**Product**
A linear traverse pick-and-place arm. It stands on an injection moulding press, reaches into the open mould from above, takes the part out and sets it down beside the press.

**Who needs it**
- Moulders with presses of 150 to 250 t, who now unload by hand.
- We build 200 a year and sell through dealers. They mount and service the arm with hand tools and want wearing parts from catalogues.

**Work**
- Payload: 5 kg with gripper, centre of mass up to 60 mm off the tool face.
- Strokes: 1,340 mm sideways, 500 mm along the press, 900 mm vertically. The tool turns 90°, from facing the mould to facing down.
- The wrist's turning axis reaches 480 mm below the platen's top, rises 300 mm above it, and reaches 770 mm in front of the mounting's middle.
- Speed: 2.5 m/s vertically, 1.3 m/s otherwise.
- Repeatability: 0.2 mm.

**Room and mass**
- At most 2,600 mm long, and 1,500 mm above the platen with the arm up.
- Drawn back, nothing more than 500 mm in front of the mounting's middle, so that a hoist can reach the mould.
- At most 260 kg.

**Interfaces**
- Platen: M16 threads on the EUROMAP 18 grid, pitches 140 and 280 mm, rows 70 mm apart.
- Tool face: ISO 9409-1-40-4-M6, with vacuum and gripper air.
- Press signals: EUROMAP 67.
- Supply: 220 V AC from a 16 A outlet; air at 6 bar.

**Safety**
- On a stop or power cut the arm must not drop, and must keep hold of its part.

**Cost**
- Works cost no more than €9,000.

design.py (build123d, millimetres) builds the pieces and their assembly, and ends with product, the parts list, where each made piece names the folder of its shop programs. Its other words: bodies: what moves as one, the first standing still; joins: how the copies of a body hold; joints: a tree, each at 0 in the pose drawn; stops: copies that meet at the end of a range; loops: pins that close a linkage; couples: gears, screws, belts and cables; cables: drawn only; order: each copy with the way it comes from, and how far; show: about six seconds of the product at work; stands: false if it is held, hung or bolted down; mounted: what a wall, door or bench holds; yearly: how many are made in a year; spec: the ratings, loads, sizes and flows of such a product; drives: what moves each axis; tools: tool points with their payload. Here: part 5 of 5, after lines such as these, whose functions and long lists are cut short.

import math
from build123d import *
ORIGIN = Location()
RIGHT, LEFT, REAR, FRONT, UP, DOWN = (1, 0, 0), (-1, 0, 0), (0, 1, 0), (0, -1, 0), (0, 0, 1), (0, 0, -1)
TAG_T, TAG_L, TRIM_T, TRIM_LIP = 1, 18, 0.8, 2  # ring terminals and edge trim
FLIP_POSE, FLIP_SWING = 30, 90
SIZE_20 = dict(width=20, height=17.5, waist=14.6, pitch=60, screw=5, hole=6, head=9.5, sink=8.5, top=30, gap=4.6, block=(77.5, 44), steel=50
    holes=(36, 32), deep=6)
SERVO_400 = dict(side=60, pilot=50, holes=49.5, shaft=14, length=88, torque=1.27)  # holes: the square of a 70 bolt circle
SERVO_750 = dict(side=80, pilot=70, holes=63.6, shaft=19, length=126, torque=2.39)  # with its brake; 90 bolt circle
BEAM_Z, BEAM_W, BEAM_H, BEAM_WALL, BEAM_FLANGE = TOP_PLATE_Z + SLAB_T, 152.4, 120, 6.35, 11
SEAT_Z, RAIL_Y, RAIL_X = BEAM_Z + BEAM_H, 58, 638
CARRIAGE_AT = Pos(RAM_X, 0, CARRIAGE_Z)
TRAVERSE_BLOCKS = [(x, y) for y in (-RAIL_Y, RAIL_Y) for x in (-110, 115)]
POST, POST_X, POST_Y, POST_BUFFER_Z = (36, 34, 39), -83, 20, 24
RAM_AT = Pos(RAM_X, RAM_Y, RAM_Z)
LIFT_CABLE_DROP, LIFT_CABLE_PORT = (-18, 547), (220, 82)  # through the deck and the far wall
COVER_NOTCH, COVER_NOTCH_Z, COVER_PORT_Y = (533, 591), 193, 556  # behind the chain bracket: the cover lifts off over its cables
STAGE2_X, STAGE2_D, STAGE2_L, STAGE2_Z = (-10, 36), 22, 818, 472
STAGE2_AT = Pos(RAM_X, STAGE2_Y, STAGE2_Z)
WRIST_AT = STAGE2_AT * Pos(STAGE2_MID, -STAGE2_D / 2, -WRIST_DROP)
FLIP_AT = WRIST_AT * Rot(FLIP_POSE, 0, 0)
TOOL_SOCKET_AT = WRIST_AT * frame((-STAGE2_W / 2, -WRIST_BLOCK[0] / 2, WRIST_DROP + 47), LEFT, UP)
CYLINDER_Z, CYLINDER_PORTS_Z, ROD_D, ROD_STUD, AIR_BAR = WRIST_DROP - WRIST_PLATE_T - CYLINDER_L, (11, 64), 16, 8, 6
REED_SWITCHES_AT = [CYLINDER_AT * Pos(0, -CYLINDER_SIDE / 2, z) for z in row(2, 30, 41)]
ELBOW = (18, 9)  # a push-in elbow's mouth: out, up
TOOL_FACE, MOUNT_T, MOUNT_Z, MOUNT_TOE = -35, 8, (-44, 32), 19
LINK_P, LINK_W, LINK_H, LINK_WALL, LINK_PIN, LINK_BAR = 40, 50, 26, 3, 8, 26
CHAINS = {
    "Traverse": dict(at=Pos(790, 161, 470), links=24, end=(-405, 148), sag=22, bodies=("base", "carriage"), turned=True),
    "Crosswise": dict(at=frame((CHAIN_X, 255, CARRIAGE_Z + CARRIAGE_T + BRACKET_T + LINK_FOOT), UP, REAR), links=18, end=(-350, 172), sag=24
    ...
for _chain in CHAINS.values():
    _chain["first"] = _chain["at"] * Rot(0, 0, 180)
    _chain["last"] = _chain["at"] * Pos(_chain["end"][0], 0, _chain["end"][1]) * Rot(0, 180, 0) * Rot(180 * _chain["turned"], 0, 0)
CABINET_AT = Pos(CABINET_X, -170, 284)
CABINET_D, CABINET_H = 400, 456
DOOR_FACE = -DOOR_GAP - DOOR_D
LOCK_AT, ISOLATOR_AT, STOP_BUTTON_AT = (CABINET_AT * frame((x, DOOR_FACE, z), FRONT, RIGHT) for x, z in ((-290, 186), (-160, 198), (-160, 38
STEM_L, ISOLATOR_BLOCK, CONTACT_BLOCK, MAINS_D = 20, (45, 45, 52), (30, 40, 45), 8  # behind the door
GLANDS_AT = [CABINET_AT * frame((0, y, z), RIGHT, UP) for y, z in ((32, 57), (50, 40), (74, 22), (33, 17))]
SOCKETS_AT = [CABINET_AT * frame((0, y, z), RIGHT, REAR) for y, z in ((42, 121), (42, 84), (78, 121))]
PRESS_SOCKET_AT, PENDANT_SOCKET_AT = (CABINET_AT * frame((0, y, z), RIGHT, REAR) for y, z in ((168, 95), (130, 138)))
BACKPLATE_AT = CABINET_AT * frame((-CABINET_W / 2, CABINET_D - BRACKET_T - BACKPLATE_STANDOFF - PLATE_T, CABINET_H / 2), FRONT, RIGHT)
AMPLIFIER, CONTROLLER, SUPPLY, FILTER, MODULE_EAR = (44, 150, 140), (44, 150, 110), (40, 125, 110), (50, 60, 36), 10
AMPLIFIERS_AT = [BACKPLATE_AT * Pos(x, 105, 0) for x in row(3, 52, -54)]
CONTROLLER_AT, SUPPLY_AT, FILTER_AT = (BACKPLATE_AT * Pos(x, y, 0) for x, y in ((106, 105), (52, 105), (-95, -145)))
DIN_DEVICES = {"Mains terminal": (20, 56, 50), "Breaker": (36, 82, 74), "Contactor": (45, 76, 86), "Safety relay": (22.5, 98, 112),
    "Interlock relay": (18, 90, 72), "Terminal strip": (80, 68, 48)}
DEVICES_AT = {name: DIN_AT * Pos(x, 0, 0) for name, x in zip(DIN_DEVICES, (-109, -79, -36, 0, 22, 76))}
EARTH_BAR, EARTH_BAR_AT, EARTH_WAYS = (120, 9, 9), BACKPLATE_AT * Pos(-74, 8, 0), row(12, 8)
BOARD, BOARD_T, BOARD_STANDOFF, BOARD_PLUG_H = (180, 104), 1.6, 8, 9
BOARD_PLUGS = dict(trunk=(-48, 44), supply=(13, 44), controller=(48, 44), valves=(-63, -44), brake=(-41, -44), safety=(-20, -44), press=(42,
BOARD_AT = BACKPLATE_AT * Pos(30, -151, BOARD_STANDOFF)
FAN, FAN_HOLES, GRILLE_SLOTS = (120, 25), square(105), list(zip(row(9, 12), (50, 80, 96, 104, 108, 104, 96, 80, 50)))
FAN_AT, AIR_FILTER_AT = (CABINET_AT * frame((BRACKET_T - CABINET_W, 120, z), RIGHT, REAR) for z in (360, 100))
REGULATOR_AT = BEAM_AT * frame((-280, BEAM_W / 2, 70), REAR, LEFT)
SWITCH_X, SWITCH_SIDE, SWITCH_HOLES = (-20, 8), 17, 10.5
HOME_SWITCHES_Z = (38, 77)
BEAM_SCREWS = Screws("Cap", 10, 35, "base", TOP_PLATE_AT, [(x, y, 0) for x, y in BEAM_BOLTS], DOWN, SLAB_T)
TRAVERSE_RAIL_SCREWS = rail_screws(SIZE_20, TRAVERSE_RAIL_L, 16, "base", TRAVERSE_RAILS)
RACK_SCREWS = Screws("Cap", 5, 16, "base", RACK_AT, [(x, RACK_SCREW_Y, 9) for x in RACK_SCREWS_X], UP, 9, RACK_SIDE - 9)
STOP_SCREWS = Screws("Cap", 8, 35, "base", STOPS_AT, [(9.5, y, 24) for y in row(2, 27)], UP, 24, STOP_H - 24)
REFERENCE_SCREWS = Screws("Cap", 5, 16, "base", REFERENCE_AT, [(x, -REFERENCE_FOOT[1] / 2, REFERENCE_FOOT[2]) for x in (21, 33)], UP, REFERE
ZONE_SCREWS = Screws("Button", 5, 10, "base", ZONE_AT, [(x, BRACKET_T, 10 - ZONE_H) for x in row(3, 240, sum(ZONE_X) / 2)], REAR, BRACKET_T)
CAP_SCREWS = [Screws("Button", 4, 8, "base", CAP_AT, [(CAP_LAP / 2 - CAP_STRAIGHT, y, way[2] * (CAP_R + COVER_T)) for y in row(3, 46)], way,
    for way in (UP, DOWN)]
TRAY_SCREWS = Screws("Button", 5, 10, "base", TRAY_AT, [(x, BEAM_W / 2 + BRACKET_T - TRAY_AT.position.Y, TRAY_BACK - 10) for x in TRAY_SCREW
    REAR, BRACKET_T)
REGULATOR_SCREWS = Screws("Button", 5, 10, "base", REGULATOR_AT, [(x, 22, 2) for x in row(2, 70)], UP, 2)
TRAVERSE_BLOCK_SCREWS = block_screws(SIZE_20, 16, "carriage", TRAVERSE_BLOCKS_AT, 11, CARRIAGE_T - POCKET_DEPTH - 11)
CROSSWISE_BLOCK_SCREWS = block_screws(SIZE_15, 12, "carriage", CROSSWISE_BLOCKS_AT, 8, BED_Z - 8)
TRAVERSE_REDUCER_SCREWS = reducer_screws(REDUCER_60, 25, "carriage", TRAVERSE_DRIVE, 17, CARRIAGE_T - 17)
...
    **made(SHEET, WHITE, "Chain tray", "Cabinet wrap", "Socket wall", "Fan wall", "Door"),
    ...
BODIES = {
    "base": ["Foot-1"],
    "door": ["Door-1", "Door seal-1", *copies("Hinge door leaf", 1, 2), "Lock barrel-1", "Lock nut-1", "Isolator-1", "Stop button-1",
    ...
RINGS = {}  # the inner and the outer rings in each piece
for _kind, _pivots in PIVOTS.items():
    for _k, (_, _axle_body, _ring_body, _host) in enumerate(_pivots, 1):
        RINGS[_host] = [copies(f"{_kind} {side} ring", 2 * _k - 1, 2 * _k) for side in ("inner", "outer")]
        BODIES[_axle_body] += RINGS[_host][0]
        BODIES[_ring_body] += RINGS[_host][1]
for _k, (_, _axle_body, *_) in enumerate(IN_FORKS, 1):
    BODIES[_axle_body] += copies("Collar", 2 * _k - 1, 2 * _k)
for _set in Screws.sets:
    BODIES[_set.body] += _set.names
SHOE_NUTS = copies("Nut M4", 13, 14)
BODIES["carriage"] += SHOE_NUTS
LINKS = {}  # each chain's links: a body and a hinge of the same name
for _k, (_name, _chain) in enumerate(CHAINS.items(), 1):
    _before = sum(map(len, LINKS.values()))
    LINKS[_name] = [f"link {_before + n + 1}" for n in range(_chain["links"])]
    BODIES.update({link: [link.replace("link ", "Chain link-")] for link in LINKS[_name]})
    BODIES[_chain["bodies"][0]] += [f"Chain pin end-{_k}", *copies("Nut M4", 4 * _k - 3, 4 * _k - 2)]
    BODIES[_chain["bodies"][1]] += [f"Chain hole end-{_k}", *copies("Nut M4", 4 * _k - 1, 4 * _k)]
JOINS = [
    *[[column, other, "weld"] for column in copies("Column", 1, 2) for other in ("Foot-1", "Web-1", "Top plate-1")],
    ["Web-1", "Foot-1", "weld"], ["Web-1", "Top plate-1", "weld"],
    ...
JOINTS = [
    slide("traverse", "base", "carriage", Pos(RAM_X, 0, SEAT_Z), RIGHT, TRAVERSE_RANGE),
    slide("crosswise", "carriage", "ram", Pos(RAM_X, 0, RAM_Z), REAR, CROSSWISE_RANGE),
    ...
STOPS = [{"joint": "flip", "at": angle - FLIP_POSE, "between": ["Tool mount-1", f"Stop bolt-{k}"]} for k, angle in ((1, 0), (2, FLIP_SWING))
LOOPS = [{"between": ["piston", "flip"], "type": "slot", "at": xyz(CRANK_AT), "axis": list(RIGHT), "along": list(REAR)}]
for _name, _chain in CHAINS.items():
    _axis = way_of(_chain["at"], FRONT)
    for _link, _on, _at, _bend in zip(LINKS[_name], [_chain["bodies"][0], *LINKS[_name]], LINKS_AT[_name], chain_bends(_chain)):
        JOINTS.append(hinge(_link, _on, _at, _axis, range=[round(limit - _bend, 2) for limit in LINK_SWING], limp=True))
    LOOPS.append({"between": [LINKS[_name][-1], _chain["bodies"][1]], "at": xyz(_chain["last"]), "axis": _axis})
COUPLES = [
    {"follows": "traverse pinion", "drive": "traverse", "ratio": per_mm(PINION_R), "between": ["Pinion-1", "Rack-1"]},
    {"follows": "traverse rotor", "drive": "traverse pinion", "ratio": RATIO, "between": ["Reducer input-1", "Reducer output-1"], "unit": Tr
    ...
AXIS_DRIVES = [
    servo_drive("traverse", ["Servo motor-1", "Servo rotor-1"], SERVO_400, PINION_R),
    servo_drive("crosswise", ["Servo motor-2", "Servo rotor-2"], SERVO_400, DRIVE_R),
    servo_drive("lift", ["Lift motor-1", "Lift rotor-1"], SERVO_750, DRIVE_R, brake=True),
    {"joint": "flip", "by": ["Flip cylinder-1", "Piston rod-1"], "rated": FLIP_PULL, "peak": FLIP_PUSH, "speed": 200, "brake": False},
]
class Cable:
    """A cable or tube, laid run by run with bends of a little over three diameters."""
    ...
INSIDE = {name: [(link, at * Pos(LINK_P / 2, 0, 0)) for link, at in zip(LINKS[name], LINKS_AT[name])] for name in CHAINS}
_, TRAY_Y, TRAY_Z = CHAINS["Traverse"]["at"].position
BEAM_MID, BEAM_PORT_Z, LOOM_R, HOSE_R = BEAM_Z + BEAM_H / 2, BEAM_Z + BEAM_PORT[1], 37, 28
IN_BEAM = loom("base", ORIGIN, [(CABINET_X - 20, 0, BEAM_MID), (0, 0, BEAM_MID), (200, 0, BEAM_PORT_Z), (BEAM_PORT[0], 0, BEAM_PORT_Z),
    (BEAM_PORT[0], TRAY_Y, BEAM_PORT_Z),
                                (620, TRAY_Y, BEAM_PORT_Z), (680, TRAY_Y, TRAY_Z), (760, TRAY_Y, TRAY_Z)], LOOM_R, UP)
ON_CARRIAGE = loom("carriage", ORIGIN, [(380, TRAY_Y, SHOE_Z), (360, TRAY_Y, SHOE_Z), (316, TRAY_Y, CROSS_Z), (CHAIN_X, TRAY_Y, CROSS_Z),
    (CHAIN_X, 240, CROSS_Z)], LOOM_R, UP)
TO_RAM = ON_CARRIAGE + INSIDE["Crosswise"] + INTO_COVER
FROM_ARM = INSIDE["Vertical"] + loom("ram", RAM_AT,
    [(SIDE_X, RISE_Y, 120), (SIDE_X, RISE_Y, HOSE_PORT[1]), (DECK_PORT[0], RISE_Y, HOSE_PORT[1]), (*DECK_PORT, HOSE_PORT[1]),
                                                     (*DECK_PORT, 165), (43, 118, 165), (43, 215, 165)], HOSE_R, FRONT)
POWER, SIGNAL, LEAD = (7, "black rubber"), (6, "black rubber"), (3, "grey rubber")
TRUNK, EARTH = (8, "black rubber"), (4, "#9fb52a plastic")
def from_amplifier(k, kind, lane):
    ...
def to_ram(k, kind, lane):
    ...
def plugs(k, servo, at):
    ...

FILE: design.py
def lay_servo_cables():
    power, encoder = plugs(0, SERVO_400, CARRIAGE_AT)
    from_amplifier(0, POWER, (-13.5, 4.5)).run("carriage", CARRIAGE_AT, (107, 140, 46), (103, 66, 100), (100, 66, power[2]), power, ahead=92)
    from_amplifier(0, SIGNAL, (-4.5, -4.5)).run("carriage", CARRIAGE_AT, (116, 134, 66), (110, 76, 104), (100, 76, encoder[2]), encoder, ahead=72)
    power, encoder = plugs(1, SERVO_400, RAM_AT)
    to_ram(1, POWER, (13.5, -4.5)).run("ram", RAM_AT, (0, 470, 192), (0, 265, 192), (0, 225, power[2]), power, ahead=30)
    to_ram(1, SIGNAL, (4.5, -4.5)).run("ram", RAM_AT, (-9, 470, 196), (-9, 265, 196), (0, 225, encoder[2]), encoder, ahead=40)
    power, encoder = plugs(2, SERVO_750, RAM_AT)
    for kind, lane, plug, shift in ((POWER, 13.5, power, -4.5), (SIGNAL, 4.5, encoder, 4.5)):
        x, (y, z) = LIFT_CABLE_DROP[0] - shift, LIFT_CABLE_PORT
        to_ram(2, kind, (lane, 4.5)).run("ram", RAM_AT, (x, COVER_PORT_Y - lane, 100), (x, 290, 106), (x, y + shift, z), (-95, y + shift, z),
            (plug[0], 170 + shift, plug[2]), plug, ahead=44 - x)

def lay_carriage_leads():
    trunk = (-13.5, -4.5)
    x, y, z = xyz(BOARD_AT, (*BOARD_PLUGS["trunk"], BOARD_T))
    cable = Cable(*TRUNK).run("base", ORIGIN, (x, y, z), (x, trunk[0], z), (x, trunk[0], BEAM_MID + trunk[1]), (x + 40, trunk[0], BEAM_MID + trunk[1]))
    cable.follow(IN_BEAM + INSIDE["Traverse"], trunk).run("carriage", CARRIAGE_AT, (124, TRAY_Y + trunk[0], 52), (124, 115, 52), ahead=52)
    cable = Cable(*TRUNK).run("carriage", CARRIAGE_AT, (116, 108, 50), (70.5, 108, 52), (70.5, 200, 52))
    cable.follow(TO_RAM[len(ON_CARRIAGE) - 1:], (13.5, 4.5)).run("ram", RAM_AT, (10, 500, 140), (10, 485, 140), ahead=34)

    def under_ram(y):
        return [(-62, y, 35), (-55, y, 20), (55, y, 20), (62, y, 35)]

    def to_box(x, y):
        return [(x, y, 35), (x, 72, 45), (x, 85, 45)]

    Cable(*LEAD).run("carriage", CARRIAGE_AT, (173.5, -RAIL_Y, 28), (173.5, -RAIL_Y, 50), (148, -20, 50), (148, 85, 50))
    Cable(*LEAD).run("carriage", CARRIAGE_AT, (173.5, 27, 36), (173.5, 27, 47), (143, 60, 44), (143, 85, 44))
    for k, start in enumerate((  # these pass behind the buffer post: front dog's switch, lubricator, rail switch, rear dog's switch, zone switch
            [(-126, -30.5, 49), (-126, -30.5, 62), (-108, -14, 62), (-108, 18, 35)], [(-130, 41, 62), (-130, 56, 62), (-108, 56, 62), (-108, 42, 50)],
            [(-167.5, RAIL_Y, 28), (-167.5, RAIL_Y, 46), (-128, 56, 42)], [(-126, 70.5, 49), (-126, 70.5, 72), (-112, 49, 72)],
            [(-167.5, 96, 13), (-167.5, 96, 52), (-140, 60, 46), (-124, 59, 36)])):
        y = 39 + 3.2 * k
        Cable(*LEAD).run("carriage", CARRIAGE_AT, *start, (-108, y, 35), *under_ram(y), *to_box(137 - 4 * k, y))
    # The lubricator oils all rails; only its lines to the traverse blocks are laid
    block_end = TRAVERSE_BLOCKS[1][0] + SIZE_20["block"][0] / 2
    for x, y, block_y in ((-134, -45, 66), (-140, -49.5, -72)):
        Cable(3, "#b9b5a6 plastic").run("carriage", CARRIAGE_AT, (x, POST_Y - 21, 44), (x, y, 44), (-108, y, 35), *under_ram(y), (152, y, 36),
            (152, block_y, 36), (180, block_y, 36), (180, block_y, 6), (block_end, block_y, 6))
    block_end = TRAVERSE_BLOCKS[0][0] - SIZE_20["block"][0] / 2
    for side in (-1, 1):
        Cable(3, "#b9b5a6 plastic").run("carriage", CARRIAGE_AT, (-157, 14 + side * 8, 44), (-178, 14 + side * 8, 44), (-178, side * 43, 44),
            (-178, side * 43, 6), (block_end, side * 43, 6))


def lay_air_and_arm_leads():
    lane = (-4.5, 4.5)
    x, y, z = xyz(REGULATOR_AT, (-20, 0, 25))
    supply = Cable(8, "#c8352b plastic").run("base", ORIGIN, (x, y, z), (620, y, z), (720, TRAY_Y + lane[0], TRAY_Z + lane[1]),
        (760, TRAY_Y + lane[0], TRAY_Z + lane[1]))
    supply.follow(INSIDE["Traverse"], lane).follow(TO_RAM, (4.5, -4.5)).run("ram", RAM_AT, (14, 500, 172), (5, 465, 165), (5, 435.5, 165), ahead=30)
    x, y, z = xyz(BOARD_AT, (BOARD_PLUGS["trunk"][0] + 20, BOARD_PLUGS["trunk"][1], BOARD_T))
    lead = Cable(*LEAD).run("base", ORIGIN, (x, y, z), (x, lane[0], z), (x, lane[0], BEAM_MID + lane[1]), (x + 40, lane[0], BEAM_MID + lane[1]))
    x, y, z = xyz(REGULATOR_AT, (-15, 0, 53))
    lead.follow([(body, at) for body, at in IN_BEAM if at.position.Y < BEAM_W / 2], lane)
    lead.run("base", ORIGIN, (0, 90, BEAM_PORT_Z + lane[1]), (x + 40, y, z), (x, y, z), ahead=53)  # the pressure switch

    def up_the_chain(d, finish, lane, *corners):
        return Cable(d, finish).run("ram", RAM_AT, *corners).follow(FROM_ARM, lane, backward=True)

    def down_the_arm(cable, ahead, x, y=0):
        return cable.run("second stage", STAGE2_AT, (x, -17, 446), (x, -17, 420), (x, y, 385), (x, y, 120), ahead=ahead)

    def mouth(elbow, beyond=0, at=WRIST_AT):
        return xyz(at.inverse() * elbow, (ELBOW[0] + beyond, 0, ELBOW[1]))

    lower, upper = FLOW_CONTROLS_AT
    tube = down_the_arm(up_the_chain(6, "#17324f plastic", (7, 3.5), (24, 321, 141), (24, 308, 141), (45, 282, 158), (45, 262, 158)), 84, 28)
    tube.run("second stage", WRIST_AT, (33, 14, 156), (32, 54, 136), (28, 77, 98), (22, 68, 54), mouth(upper, 44), mouth(upper), ahead=65)
    tube = down_the_arm(up_the_chain(6, "white plastic", (7, -3.5), (15, 321, 145), (15, 306, 145), (38, 282, 165), (38, 262, 165)), 74, 21.5)
    tube.run("second stage", WRIST_AT, (30, 11, 146), (31, 0, 118), (33, 0, 26), mouth(lower, 22), mouth(lower), ahead=70)
    tube = down_the_arm(up_the_chain(6, "#c8352b plastic", (0, -3.5), (20, 260, 152), (20, 258, 152)), 66, 5, -2.5)
    tube.run("second stage", WRIST_AT, (-36, 9, 142), (-52, 11, 70), ahead=70).run("flip", FLIP_AT, mouth(VACUUM_ELBOW_AT, 4, FLIP_AT),
        mouth(VACUUM_ELBOW_AT, 0, FLIP_AT))
    tube = down_the_arm(up_the_chain(4, "#c8352b plastic", (0, 7.7), (7, 321, 147), (7, 308, 147), (30, 290, 178), (50.7, 262, 165), (50.7, 245, 165)), 71, 5, 3.2)
    tube.run("second stage", WRIST_AT, (-42, 14, 150), (-88, 6, 50), ahead=62).run("flip", FLIP_AT, mouth(GRIPPER_ELBOW_AT, 4, FLIP_AT),
        mouth(GRIPPER_ELBOW_AT, 0, FLIP_AT))  # its loop is drawn out as the tool turns flat
    x, y, z = xyz(WRIST_AT.inverse() * TOOL_SOCKET_AT, (-5.5, 0, 11))
    lead = down_the_arm(up_the_chain(3, "black rubber", (0, -8.2), (18, 478, 138), (42, 478, 138), (34.8, 300, 186), (34.8, 250, 165)), 62, -2)
    lead.run("second stage", WRIST_AT, (x - 11, STAGE2_D / 2, z), (x - 11, y, z), (x, y, z), ahead=78.5)  # the gripper's switch
    for x in (0, -12):  # vacuum and blow-off valves to the ejector
        Cable(6, "#c8352b plastic").run("ram", RAM_AT, (x, 321, 141), (x, 280, 141))
    Cable(5, "grey rubber").run("ram", RAM_AT, (-8, 455, 142), (-8, 437, 142))  # the coils
    for finish, lane, x, start in (("#c8352b plastic", (0, 3.5), 5, [(4, 260, 152), (4, 256, 152)]),
            ("grey rubber", (-7, 3.5), 13, [(18, 470, 144), (46, 470, 144), (46, 280, 172)])):  # to the vacuum switch
        up_the_chain(4, finish, lane, *start).run("second stage", STAGE2_AT, (48, -17, 503 + x / 2), (x, -17, 503 + x / 2), (x, -17, 530),
            (x, -42, 560), (x, -42, 579), ahead=87 - x / 2)
    for lane, y, z, box_z in (((-7, -5.2), -3.1, REED_SWITCHES_AT[1], 138), ((-7, -1.8), 3.1, REED_SWITCHES_AT[0], 134)):
        x, front, z = xyz(WRIST_AT.inverse() * z, (-7, -5.5, 0))
        lead = down_the_arm(up_the_chain(3, "black rubber", lane, (18, 462, box_z), (38, 462, box_z), (38, 280, box_z + 36)), 58, -2, y)
        lead.run("second stage", WRIST_AT, (-30, 11 + y, 156), (-32 - y, front, 129), (-32 - y, front, z), (x, front, z), ahead=72)
    Cable(*LEAD).run("ram", RAM_AT, (35, 0.5, 157.5), (35, 14, 157.5), (35, 30, 128), (35, 64, 128), (-44, 64, 128), (-44, 466, 140), (-18, 466, 140))  # limit switch
    low, high = (z + SWITCH_SIDE / 2 for z in HOME_SWITCHES_Z)
    for k, rise in enumerate(([(50, -21, low), (50, -21, 52), (57, -21, 61), (57, -21, 95), (51, -21, 110)], [(46.5, -21, high)])):  # home switches
        x, y = rise[-1][0], 56 + 4 * k
        Cable(*LEAD).run("ram", RAM_AT, *rise, (x, -21, 154), (x, 14, 154), (x - 7.5, 30, 128), (x - 7.5, y, 128), (3.5 * k - 51, y, 128),
            (3.5 * k - 51, 478 - 5 * k, 140), (-18, 478 - 5 * k, 140))


def lay_cabinet_wires():
    def link(a, b, level, d=4, finish="black rubber"):
        Cable(d, finish).run("base", BACKPLATE_AT, a, (*a[:2], level), (*b[:2], level), b)

    def on(at, x, y, z):
        return xyz(BACKPLATE_AT.inverse() * at, (x, y, z))

    def board(plug, along=0):
        return on(BOARD_AT * Pos(along, 0, 0), *BOARD_PLUGS[plug], BOARD_T + BOARD_PLUG_H)

    def terminal(name, x, side):
        _, height, depth = DIN_DEVICES[name]
        return on(DEVICES_AT[name], x, side * (height / 2 - 3), depth - 16)

    def from_wall(at, behind, end, d=4, finish="grey rubber", inward=40):
        start, corner = on(at, 0, 0, -behind), on(at, 0, 0, -behind - inward)
        Cable(d, finish).run("base", BACKPLATE_AT, start, corner, (*end[:2], end[2] + 70), end)

    mains, breaker, contactor, relay, interlock, strip = (lambda x, side, name=name: terminal(name, x, side) for name in DIN_DEVICES)
    from_wall(GLANDS_AT[3], -22, mains(0, -1), MAINS_D, "black rubber", 70)
    link(mains(-6, 1), on(EARTH_BAR_AT, EARTH_WAYS[0], 0, EARTH_BAR[2]), 60, *EARTH)
    for x, at, size, y in zip(EARTH_WAYS[1:], (FILTER_AT, *AMPLIFIERS_AT, SUPPLY_AT), (FILTER, *3 * [AMPLIFIER], SUPPLY), (20, -48, -48, -48, -44)):
        link(on(EARTH_BAR_AT, x, 0, EARTH_BAR[2]), on(at, -7, y, size[2]), 92 if size is FILTER else 156, *EARTH)
    for control, length, end, y, d in ((ISOLATOR_AT, ISOLATOR_BLOCK[2], mains(4, 1), 5, 5), (ISOLATOR_AT, ISOLATOR_BLOCK[2], breaker(-9, 1), -5, 5),
            (STOP_BUTTON_AT, CONTACT_BLOCK[2], relay(5, 1), 0, 4)):  # across the door's hinge
        x, _, z = xyz(CABINET_AT.inverse() * control, (0, y, 0))
        cable = Cable(d, "black rubber").run("door", CABINET_AT, (x, DOOR_FACE + length, z), (x, 55, z), (-75, 25, z),
            (-75, 25, z + (-40 if z > 300 else 40)))
        cable.run("base", BACKPLATE_AT, (110, 62 + y, 300), (110, 62 + y, 260), (*end[:2], 165), end)
    link(breaker(-9, -1), on(FILTER_AT, 0, 15, FILTER[2]), 85, 5)
    link(on(FILTER_AT, 6, -15, FILTER[2]), contactor(-10, -1), 100, 5)
    link(on(FILTER_AT, -6, -15, FILTER[2]), on(SUPPLY_AT, 0, -52, SUPPLY[2]), 135)
    for k, at in enumerate(AMPLIFIERS_AT):
        link(contactor(12 * (k - 1), 1), on(at, 0, -56, AMPLIFIER[2]), 160, 5)
        link(on(FILTER_AT, 8 * (k - 1), -22, FILTER[2]), on(at, 8, -48, AMPLIFIER[2]), 180)  # control supply
        link(relay(3.5 * k - 9, -1), on(at, 6, -18, AMPLIFIER[2]), 186, 3, "yellow plastic")  # safe torque off, two channels
        link(on(at, 0, 48 + 6 * k, AMPLIFIER[2]), on(CONTROLLER_AT, 0, 48 + 6 * k, CONTROLLER[2]), 160, 4, "grey rubber")
    for a, b, level in ((on(SUPPLY_AT, 0, 20, SUPPLY[2]), on(CONTROLLER_AT, 0, 20, CONTROLLER[2]), 128),
        (on(SUPPLY_AT, 6, -25, SUPPLY[2]), strip(0, 1), 130), (strip(-25, -1), board("supply"), 60),
                        (strip(-10, -1), relay(5, -1), 120), (relay(1.5, -1), contactor(4, -1), 120),
                        (on(CONTROLLER_AT, 0, -52, CONTROLLER[2]), board("controller"), 130),
                        (board("brake"), contactor(17, -1), 105), (contactor(19, 1), on(AMPLIFIERS_AT[2], -6, -30, AMPLIFIER[2]), 172)):
        link(a, b, level, 3, "blue plastic")
    for a, b, level in ((contactor(-19, 1), relay(-9, 1), 126), (relay(9, 1), on(CONTROLLER_AT, 6, -18, CONTROLLER[2]), 140),  # mirror contact, stop signal
            (relay(9, -1), board("safety", -9), 126), (interlock(0, -1), board("safety", 5), 80)):  # switched 24 V, interlock coils and read-back
        link(a, b, level, 3, "yellow plastic")
    link(board("valves"), board("trunk", 8), 40, 5, "grey rubber")  # the trunk's cores for valves and lubricator
    from_wall(PRESS_SOCKET_AT, 16, board("press"), 8)
    from_wall(PRESS_SOCKET_AT * Pos(20, 0, 0), 16, interlock(0, 1))  # mould area free
    from_wall(PRESS_SOCKET_AT * Pos(-20, 0, 0), 16, on(CONTROLLER_AT, 0, -38, CONTROLLER[2]), 5)  # mould open, ejector and gate signals
    from_wall(PRESS_SOCKET_AT * Pos(-35, 0, 0), 16, relay(-5, 1))  # stop buttons
    from_wall(PENDANT_SOCKET_AT * Pos(7, 0, 0), 16, relay(0, 1))
    from_wall(PENDANT_SOCKET_AT, 16, on(CONTROLLER_AT, 0, -25, CONTROLLER[2]), 5, inward=70)
    for k, at in enumerate(SOCKETS_AT):
        from_wall(at, 14, on(DEVICES_AT["Terminal strip"], 30 - 10 * k, -12, 48), inward=60)
    for finish, shift in (("red plastic", 0), ("blue plastic", 4)):
        end = strip(-25 + shift, 1)
        Cable(2, finish).run("base", BACKPLATE_AT, on(FAN_AT, -48 - shift, -48, FAN[1]), on(FAN_AT, -48 - shift, -48, FAN[1] + 14),
            (-124, -10, 150 + shift), (*end[:2], 150 + shift), end)


def lay_earth_wires():
    wall, door, beam, carriage, ram = TAGS_AT

    def crimp(tag, at, beyond=0):
        return xyz(at.inverse() * tag, (TAG_L + beyond, 0, 3))

    def bar(way, out=0):
        return xyz(CABINET_AT.inverse() * EARTH_BAR_AT, (EARTH_WAYS[way], 0, EARTH_BAR[2] + out))

    def along_the_beam(way, lane):
        x, y, z = xyz(CABINET_AT, bar(way))
        wire = Cable(*EARTH).run("base", ORIGIN, (x, y, z), (x, lane, z), (x + 60, lane, BEAM_MID), (x + 90, lane, BEAM_MID))
        return wire.follow(IN_BEAM + INSIDE["Traverse"], (lane, 0))

    Cable(*EARTH).run("base", CABINET_AT, crimp(wall, CABINET_AT), crimp(wall, CABINET_AT, 15), bar(8, 200), bar(8))
    Cable(*EARTH).run("base", CABINET_AT, crimp(beam, CABINET_AT), crimp(beam, CABINET_AT, 20), (-40, 160, crimp(beam, CABINET_AT, 20)[2]),
        bar(9, 190), bar(9))
    Cable(*EARTH).run("door", CABINET_AT, crimp(door, CABINET_AT), crimp(door, CABINET_AT, 40), (-98, 15, 60), (-98, 15, 130)).run("base", CABINET_AT,
        (-98, 50, 165), (-98, 80, 180), bar(7, 240), bar(7))
    along_the_beam(10, 9).run("carriage", CARRIAGE_AT, crimp(carriage, CARRIAGE_AT, 28), crimp(carriage, CARRIAGE_AT), ahead=110)
    along_the_beam(11, -9).follow(TO_RAM, (9, 0)).run("ram", RAM_AT, crimp(ram, RAM_AT, 35), crimp(ram, RAM_AT), ahead=20)


lay_servo_cables()
lay_carriage_leads()
lay_air_and_arm_leads()
lay_cabinet_wires()
lay_earth_wires()

# ================================================================== order of assembly
def put(names, way=None, travel=100):
    step = {"put": [names] if isinstance(names, str) else list(names)}
    return {**step, "from": list(way), "travel": travel} if way else step


def put_along(names, *moves):
    return {**put(names), "path": [[round(length * v, 3) for v in way] for way, length in moves]}


def in_place(names, how):
    return {**put(names), "in_place": how}


def group(name, steps, way, travel=100):
    return [{"group": name, "steps": steps}, put(f"@{name}", way, travel)]


def drive_in(*sets, out=None):
    """Steps that drive sets of screws home; out: the way and distance by which they reach their holes."""
    steps = []
    for screw_set in sets:
        ways = {}
        for name, at in zip(screw_set.names, screw_set.places):
            ways.setdefault(tuple(way_of(at)), []).append(name)
        travel = screw_set.length + screw_set.sink + 3
        steps += [put_along(names, (way, travel), out) if out else put(names, way, travel) for way, names in ways.items()]
    return steps


def fit_bearings(pivot, *between):
    at, _, _, host = pivot
    first, second = zip(*RINGS[host])
    return [put(host), put(first, way_of(at), 30), *[put(names, way_of(at, DOWN), 30) for names in (*between, second)]]


def fit_overhung_wheel(k, stud, screw):
    way = way_of(STUDS_AT[k - 1])
    return [put(stud, way), *group(f"wheel {k}", fit_bearings(ON_STUDS[k - 1], f"Stud spacer-{k}"), way), put(f"Stud washer-{k}", way), put(screw, way)]


def with_collars(k):
    """Each collar is pressed into its bearing while the inner ring lies on an anvil; the bearing then goes in by its outer ring."""
    host = IN_FORKS[k - 1][-1]
    steps = [put(host)]
    for collar, rings, way in zip(copies("Collar", 2 * k - 1, 2 * k), zip(*RINGS[host]), (LEFT, RIGHT)):
        steps += group(f"bearing with {collar}", [put(rings), put(collar, way, 30)], way, 30)
    return steps


def fit_earth_stud(k, stud, out):
    off = (way_of(stud.frames[0]), 16)
    return [*drive_in(stud), *[put_along(name, off, out) for name in (f"Earth nut-{2 * k - 1}", f"Earth tag-{k}", f"Lock washer-{k}", f"Earth nut-{2 * k}")]]


def fit_drive(k, gearbox, motor, wheel, washer, screw_sets):
    back, front = way_of(DRIVES[k - 1]), way_of(DRIVES[k - 1], DOWN)
    return [put(gearbox, back, 200), *drive_in(screw_sets[0]), put(wheel, front), put(washer, front), *drive_in(screw_sets[1]),
        put(motor, back), *drive_in(screw_sets[2])]


def fit_pulley_block(end, way):
    steps = [put(f"Pulley block-{end}"), *group(f"doubling wheel {end}", with_collars(end), FRONT), put(f"Wheel axle-{end}", RIGHT)]
    return [*group(f"pulley block {end}", steps, way, 900), *drive_in(END_SCREWS[end - 1], END_BOLTS[end - 1])]


def fit_stop_bolt(k, way):
    return group(f"stop bolt {k}", [put(f"Stop nut-{k}"), put(f"Stop bolt-{k}", way)], way)


def fit_chain(k, name):
    steps = []
    for piece, end, nut in (("Chain pin end", "first", 4 * k - 3), ("Chain hole end", "last", 4 * k - 1)):
        at = CHAINS[name][end]
        steps += [put(f"{piece}-{k}", way_of(at), 40), *drive_in(CHAIN_SCREWS[name, end]),
            put_along(copies("Nut M4", nut, nut + 1), (way_of(at, DOWN), 8), (RIGHT, 150))]
    return steps + [in_place(BODIES[link][0], "opened") for link in LINKS[name]]


OUT_OF_CABINET = (FRONT, CABINET_D + 50)
PEDESTAL_STEPS = [put("Foot-1"), put(copies("Column", 1, 2), UP), put("Web-1", REAR, 200), put("Top plate-1", UP), put(copies("Dowel", 1, 2), UP)]
BEAM_STEPS = [
    *group("beam", [put("Beam sole-1"), put("Beam front-1", FRONT), put("Beam back-1", REAR), put("Beam deck-1", UP), put("Beam end plate-1", LEFT)], UP),
    put_along(BEAM_SCREWS.names[::2], (DOWN, 60), (FRONT, 200)),
    put_along(BEAM_SCREWS.names[1::2], (DOWN, 60), (REAR, 200)),
    put([*copies("Traverse rail", 1, 2), "Rack-1", "Reference dog-1"], UP), *drive_in(TRAVERSE_RAIL_SCREWS, RACK_SCREWS, REFERENCE_SCREWS),
    put(["Guide block 20-2", "Guide block 20-4"], LEFT, 800), put(["Guide block 20-1", "Guide block 20-3"], LEFT, 600),
    put(copies("End stop", 1, 2), UP), *drive_in(STOP_SCREWS), put_along("Buffer-1", (LEFT, 20), (UP, 60)),
    put_along("Buffer-2", (RIGHT, 20), (UP, 60)),
    *group("cap", [put("Cap band-1"), put("Cap cheek-1", FRONT), put("Cap cheek-2", REAR)], RIGHT), *drive_in(*CAP_SCREWS),
    put(["Chain tray-1", "Filter regulator-1", "Beam grommet-1", "Zone cam-1"], REAR), *drive_in(TRAY_SCREWS, REGULATOR_SCREWS, ZONE_SCREWS),
]
RAM_STEPS = [
    put("Ram-1"), put("Ram grommet-1", LEFT), put(copies("Deck grommet", 1, 2), UP), put_along("Port grommet strip-1", (LEFT, 15), (FRONT, 100)),
    put(copies("Dowel", 3, 4), FRONT), put(copies("Crosswise rail", 1, 2), DOWN), *drive_in(CROSSWISE_RAIL_SCREWS),
    *fit_drive(2, ["Reducer-2", "Reducer input-2", "Reducer output-2"], ["Servo motor-2", "Servo rotor-2"], "Drive pulley-1", "End washer-2",
        (CROSSWISE_REDUCER_SCREWS, CROSSWISE_PULLEY_SCREW, CROSSWISE_MOTOR_SCREWS)),
    put("Tail slider-1", DOWN), *drive_in(SLIDER_SCREWS), *fit_overhung_wheel(1, "Wheel stud-1", TAIL_STUD_SCREW.names[0]),
    in_place("Crosswise belt-1", "wound"), put("Tail plate-1", REAR), *drive_in(TAIL_PLATE_SCREWS, TAIL_JACK_SCREW),
    put(["Guide block 15-1", "Guide block 15-3"], REAR, 400), put(["Guide block 15-2", "Guide block 15-4"], REAR, 200),
    put("Belt anchor-1", DOWN), put("Anchor keeper-1", DOWN), *drive_in(ANCHOR_KEEPER_SCREWS),
    put("Carriage-1", DOWN), *drive_in(CROSSWISE_BLOCK_SCREWS, ANCHOR_SCREWS), put("Shelf-1", DOWN), put("Tray rib-1", UP, 200),
    put(copies("Striker", 1, 2), DOWN), *drive_in(SHELF_SCREWS, TRAY_RIB_FOOT_SCREWS, STRIKER_SCREWS),
    *fit_drive(1, ["Reducer-1", "Reducer input-1", "Reducer output-1"], ["Servo motor-1", "Servo rotor-1"], "Pinion-1", "End washer-1",
        (TRAVERSE_REDUCER_SCREWS, PINION_SCREW, TRAVERSE_MOTOR_SCREWS)),
]
CARRIAGE_STEPS = [
    *group("ram", RAM_STEPS, UP), *drive_in(TRAVERSE_BLOCK_SCREWS),
    *group("post", [put("Buffer post-1"), put("Buffer-3", FRONT), put("Buffer-4", REAR)], UP, 200),
    put(copies("Ram dog", 1, 2), LEFT, 200), *drive_in(POST_SCREWS, DOG_SCREWS),
    put(copies("Proximity switch", 1, 2), RIGHT), put(["Proximity switch-3", "Proximity switch-6"], LEFT),
    put([*copies("Proximity switch", 4, 5), "Oil pump-1", "Junction box-1", "Cross tray-1", "Earth tag-4"], UP, 200), put("Lock washer-4", UP, 200),
    *drive_in(*CARRIAGE_SWITCH_SCREWS, PUMP_SCREWS, CARRIAGE_BOX_SCREWS, CROSS_TRAY_SCREWS, TRAY_RIB_TOP_SCREWS, CARRIAGE_EARTH_SCREW),
    put(copies("Shoe spacer", 1, 2), UP), put("Chain shoe-1", UP), *drive_in(SHOE_SCREWS), put(SHOE_NUTS, DOWN),
]
SECOND_STAGE_STEPS = [
    put("Second stage-1"), put(copies("Front grommet strip", 1, 2), FRONT), put("Side grommet strip-1", LEFT), put("Side grommet strip-2", RIGHT),
    put("Telescope rail-1", REAR), put("Catch block-2", LEFT), *drive_in(TELESCOPE_RAIL_SCREWS, CATCH_SCREWS[1]),
]
ARM_STEPS = [
    put("First stage-1"), put("Lift rail-1", REAR), put([*copies("Miniature block", 1, 2), "Catch block-1"], FRONT),
    *drive_in(LIFT_RAIL_SCREWS, TELESCOPE_BLOCK_SCREWS, CATCH_SCREWS[0]), put_along("Buffer-7", (UP, 20), (FRONT, 60)),
    put("Guide block 15-6", DOWN, 350), put("Guide block 15-5", DOWN, 250), put("Head plate-1", REAR), *drive_in(LIFT_BLOCK_SCREWS),
    # The endless belt is slipped into the forks before their wheels go in; listed after them
    *fit_pulley_block(1, DOWN), *fit_pulley_block(2, UP), put("Foot plate-1", DOWN), put("Crown plate-1", UP), *drive_in(*END_PLATE_SCREWS),
    put("Head pad-1", RIGHT), put("Head grip-1", RIGHT), in_place("Doubling belt-1", "threaded"), *drive_in(HEAD_GRIP_SCREWS),
    put_along("Belt grip-1", (LEFT, 18), (FRONT, 100)), put("Stage pad-1", FRONT), *group("second stage", SECOND_STAGE_STEPS, UP, 900),
    *drive_in(STAGE_GRIP_SCREWS, *TAKE_UP_SCREWS),
]
LIFT_DRIVE_STEPS = [
    put("Motor plate-1"), put("Lift stop-1", FRONT), *drive_in(LIFT_STOP_SCREWS), put("Buffer-5", DOWN), put("Buffer-6", UP),
    *fit_overhung_wheel(2, "Roller stud-1", ROLLER_SCREWS.names[0]), *fit_overhung_wheel(3, "Roller stud-2", ROLLER_SCREWS.names[1]),
    put(copies("Lift washer", 2, 3), LEFT), *drive_in(ROLLER_STUD_SCREWS),
    *fit_drive(3, ["Lift reducer-1", "Lift reducer input-1", "Lift reducer output-1"], ["Lift motor-1", "Lift rotor-1"], "Lift pulley-1", "Lift washer-1",
        (LIFT_REDUCER_SCREWS, LIFT_PULLEY_SCREW, LIFT_MOTOR_SCREWS)),
]

HEAD_STEPS = [
    *group("arm", ARM_STEPS, FRONT), *drive_in(HEAD_SCREWS),
    *group("lift drive", LIFT_DRIVE_STEPS, LEFT), *drive_in(MOTOR_PLATE_SCREWS, MOTOR_PLATE_EDGE_SCREWS),
    put(copies("Belt tensioner", 1, 2), LEFT), in_place(["Lift belt-1", "Lift belt bight-1"], "threaded"), put(copies("Belt keeper", 1, 2), LEFT),
    put_along(TENSIONER_SCREWS.names, (REAR, 70), (LEFT, 1000)), *drive_in(*LIFT_JACK_SCREWS),
    put(["Home flag-1", "Limit flag-1", *copies("Home switch", 1, 2)], RIGHT), put("Proximity switch-7", RIGHT),
    *drive_in(FLAG_SCREWS, LIMIT_FLAG_SCREWS, HOME_SWITCH_SCREWS, LIMIT_SWITCH_SCREWS),
]
WRIST_STEPS = [
    put("Wrist block-1", FRONT), *drive_in(WRIST_BLOCK_SCREWS), put("Wrist plate-1", DOWN), *drive_in(WRIST_PLATE_SCREWS, WRIST_END_SCREW),
    put(["Flip cylinder-1", "Piston rod-1"], DOWN), put("Yoke-1", DOWN),
    *group("flip housing", [put("Flip housing-1"), *fit_stop_bolt(1, FRONT), *fit_stop_bolt(2, DOWN)], DOWN), *drive_in(TIE_SCREWS), *with_collars(3)[1:],
    *group("crank roller", [put("Crank roller-1"), put("Crank bush-1", LEFT), put("Crank bush-2", RIGHT)], RIGHT),
    put("Flip bracket-1", way_of(FLIP_AT, FRONT)), put(["Shoulder screw-1", "Crank pin-1"], RIGHT), put("Pivot nut-1", LEFT),
    *group("tool mount", [put("Tool mount-1"), put(["Vacuum elbow-1", "Gripper elbow-1"], way_of(VACUUM_ELBOW_AT))], way_of(FLIP_AT, FRONT)),
    put("Tool socket-1", LEFT), *drive_in(MOUNT_SCREWS, TOOL_SOCKET_SCREW),
    put(copies("Flow control", 1, 2), REAR), put(["Reed switch red-1", "Reed switch black-1"], FRONT), *drive_in(REED_SCREWS),
    put(copies("Vent spacer", 1, 3), FRONT), put("Vent cover-1", FRONT), *drive_in(VENT_SCREWS),
    put("Gauge box-1", FRONT), *drive_in(GAUGE_BOX_SCREWS), put("Vacuum switch-1", FRONT),
]
COVER_STEPS = [
    put(["Valve island-1", "Vacuum ejector-1", "Junction box-2", "Earth tag-5"], UP), put("Lock washer-5", UP),
    *drive_in(VALVE_SCREWS, EJECTOR_SCREWS, RAM_BOX_SCREWS, RAM_EARTH_SCREW),
    *group("cover", [put("Cover roof-1"), put("Cover side-1", RIGHT), put("Cover back-1", LEFT), put("Cover grommet strip-1", RIGHT)], UP, 200),
    *drive_in(*COVER_SCREWS),
    put("Tail cap-1", REAR), put(["Cross bracket-1", "Chain riser-1"], RIGHT), *drive_in(TAIL_CAP_SCREWS, *CROSS_BRACKET_SCREWS),
    *drive_in(*RISER_SCREWS, out=(FRONT, 200)),
]
BACKPLATE_STEPS = [
    put("Backplate-1"), put([*copies("Servo amplifier", 1, 3), "Motion controller-1", "Power supply-1", "Mains filter-1", "DIN rail-1", "Earth bar-1",
        *copies("Board standoff", 1, 6)], FRONT, 200),
    put("Interface board-1", FRONT, 200), *drive_in(*MODULE_SCREWS, DIN_SCREWS, EARTH_BAR_SCREWS, BOARD_SCREWS),
    put([f"{device}-1" for device in DIN_DEVICES], FRONT, 200),
    put(copies("Backplate standoff", 1, 4), REAR), *drive_in(BACKPLATE_SCREWS),
]
DOOR_STEPS = [
    put("Door-1"), put(copies("Weld nut", 5, 8), REAR), *fit_earth_stud(2, DOOR_EARTH_STUD, (REAR, 100)),
    put("Door seal-1", REAR), put(["Lock barrel-1", "Lock knob-1"], FRONT), put(["Isolator-1", "Stop button-1"], FRONT),
    put(["Lock nut-1", *copies("Panel nut", 1, 2)], REAR),
    put(["Lock cam-1", "Isolator block-1", "Contact block-1"], REAR), *drive_in(CAM_SCREW),
]
SHELL_STEPS = [
    put("Cabinet wrap-1"), put("Socket wall-1", RIGHT), put("Fan wall-1", LEFT),
    put(copies("Weld nut", 1, 4), FRONT),
    put(["Cabinet grommet-1", "Mains gland-1", *copies("Spare gland", 1, 3), *copies("Round socket", 1, 3), "Press socket-1", "Pendant socket-1"], RIGHT, 40),
    put_along(copies("Gland nut", 1, 4), (LEFT, 30), OUT_OF_CABINET), *drive_in(SOCKET_SCREWS, PRESS_SOCKET_SCREWS, PENDANT_SOCKET_SCREWS),
    *fit_earth_stud(1, WALL_EARTH_STUD, OUT_OF_CABINET),
]
CABINET_STEPS = [
    *group("cabinet", SHELL_STEPS, LEFT), *[put_along(name, (LEFT, 30), OUT_OF_CABINET) for name in ("Earth tag-3", "Lock washer-3")],
    *drive_in(CABINET_SCREWS, BEAM_EARTH_SCREW, out=OUT_OF_CABINET),
    *group("backplate", BACKPLATE_STEPS, *OUT_OF_CABINET), *drive_in(BACK_WALL_SCREWS),
    put_along(["Fan-1", "Air filter-1"], (RIGHT, 30), OUT_OF_CABINET), *drive_in(FAN_SCREWS),
    {"group": "door", "steps": DOOR_STEPS}, put_along("@door", (RIGHT, 15), (FRONT, 150)),
    *[put([f"Hinge wall leaf-{k}", f"Hinge door leaf-{k}"], RIGHT) for k in (1, 2)], *drive_in(HINGE_WALL_SCREWS, HINGE_DOOR_SCREWS),
]
ORDER = [*PEDESTAL_STEPS, *BEAM_STEPS, *CABINET_STEPS, *CARRIAGE_STEPS, *HEAD_STEPS, *WRIST_STEPS, *COVER_STEPS,
    *[step for k, name in enumerate(CHAINS, 1) for step in fit_chain(k, name)]]


# ================================================================== the take-out cycle
def take_out_cycle(moves):
    pose, steps = dict(traverse=0, crosswise=0, lift=0, flip=0), []
    for seconds, target in moves:
        start = dict(pose)
        count = max(math.ceil(abs(target[axis] - start[axis]) * (2 if axis == "lift" else 1) / (LINK_P / 2)) for axis in target)
        for k in range(1, count + 1):
            move = {axis: round(start[axis] + (target[axis] - start[axis]) * k / count, 2) for axis in target}
            pose.update(move)
            for name, axis, gain in (("Traverse", "traverse", 1), ("Crosswise", "crosswise", 1), ("Vertical", "lift", -2)):
                if axis in target:
                    bends = zip(LINKS[name], chain_bends(CHAINS[name], gain * pose[axis]), chain_bends(CHAINS[name]))
                    move.update({link: round(now - drawn, 2) for link, now, drawn in list(bends)[1:-1]})
            share = (math.acos(1 - 2 * k / count) - math.acos(1 - 2 * (k - 1) / count)) / math.pi
            steps.append({"move": move, "seconds": round(seconds * share, 4), "steady": True})
    return steps


SHOW = take_out_cycle([
    (0.5, dict(traverse=-185, flip=-FLIP_POSE)),  # over the mould
    (0.6, dict(lift=-400)),  # down between its halves
    (0.3, dict(crosswise=100)),  # onto the part
    (0.3, dict(crosswise=0)),  # strip it off
    (0.6, dict(lift=0)),
    (1.4, dict(traverse=1000, crosswise=400, flip=FLIP_SWING - FLIP_POSE)),  # out to the conveyor, the part turned flat
    (0.6, dict(lift=-300)),  # set it down
    (0.6, dict(lift=0)),
    (1.3, dict(traverse=0, crosswise=0, flip=0)),
])

product = {
    "name": "Three-axis servo take-out robot with telescopic arm and flip wrist",
    "yearly": 200,
    "pieces": PIECES,
    "bodies": BODIES,
    "joins": JOINS,
    "joints": JOINTS,
    "stops": STOPS,
    "loops": LOOPS,
    "couples": COUPLES,
    "drives": AXIS_DRIVES,
    "tools": [{"on": "Tool mount-1", "at": xyz(FLIP_AT, (0, TOOL_FACE, 0)), "payload_kg": 5}],
    # Supply rails. 220 V AC, 8 A (16 A breaker): gland, shrouded mains terminals, isolator, breaker, filter; then through the contactor to the amplifiers'
    # power stages, and direct to their control supplies and the power supply. The terminal strip carries 24 V and signals only.
    # 24 V DC, 5 A, from that supply: controller 0.4 A, brake 0.5 A, six valve coils 0.25 A, lubricator 0.4 A, 14 switches 0.25 A, relays, contactor and fan 0.9 A.
    # Earth: a wire of its own from the earth bar to each of filter, amplifiers, power supply, cabinet, door, beam, carriage and ram; each motor has its own core.
    # Motors: amplifiers 1 and 2 feed traverse and crosswise (2.8 A, 8.4 A peak), amplifier 3 the lift (4.8 A, 14.4 A peak), each by a 7 mm chain cable of
    # 4 x 0.75 mm2; the lift's has a pair for the brake, fed through a relay of the interface board and the contactor's third pole.
    # Encoders: a 6 mm screened cable each, to the same amplifier. Fan: 24 V from the terminal strip.
    # Switches, valves and lubricator: the interface board's inputs and outputs, by an 8 mm trunk of 25 cores to the junction boxes on carriage and ram, and
    # 3 mm leads from there. The pressure switch has a lead of its own; under 5 bar the arm does not enter the mould.
    # Stop, category 1: the stop buttons (door, pendant, press) and the cell's gate open the safety relay. At once it takes 24 V off all valve and relay coils
    # of the board, so that the lift's brake closes, and has the amplifiers brake the axes (0.13 s, 100 mm). After 0.3 s it opens both safe-torque-off channels
    # and drops the contactor, whose mirror contact must close before a reset. Without mains the dynamic brakes short the motors and the buffers take the rest.
    # Press, EUROMAP 67: "mould area free" comes from two force-guided relays in parallel, which the arm-up and the zone switch work directly. The controller
    # reads both back, and withdraws "enable mould close" if one disagrees with its switch or the lift's holding current shows a lost second stage.
    # Air, 6 bar: regulator, chains, valve island; from there to cylinder, ejector and gripper. With the coils off, the flip's supply is dumped and its pilot
    # check valves hold it, while vacuum and gripper stay on. Belts, rack and arm are guarded by the cell.
    "cables": Cable.laid,
    "order": ORDER,
    "show": SHOW,
    "stands": False,
    "mounted": ["Foot-1"],
    "spec": {
        "grams": 235000, "size": [2330, None, 1360], "volts": 220, "watts": 1700,
        "flows": [{"of": "air", "bar": bar, "in": xyz(at, (0, 0, 1 - MOUNT_T)), "out": xyz(at, (ELBOW[0] - 1, 0, ELBOW[1])), "bore": 2}
            for at, bar in ((VACUUM_ELBOW_AT, 1), (GRIPPER_ELBOW_AT, AIR_BAR))],  # the tool's vacuum and gripper air
    },
}
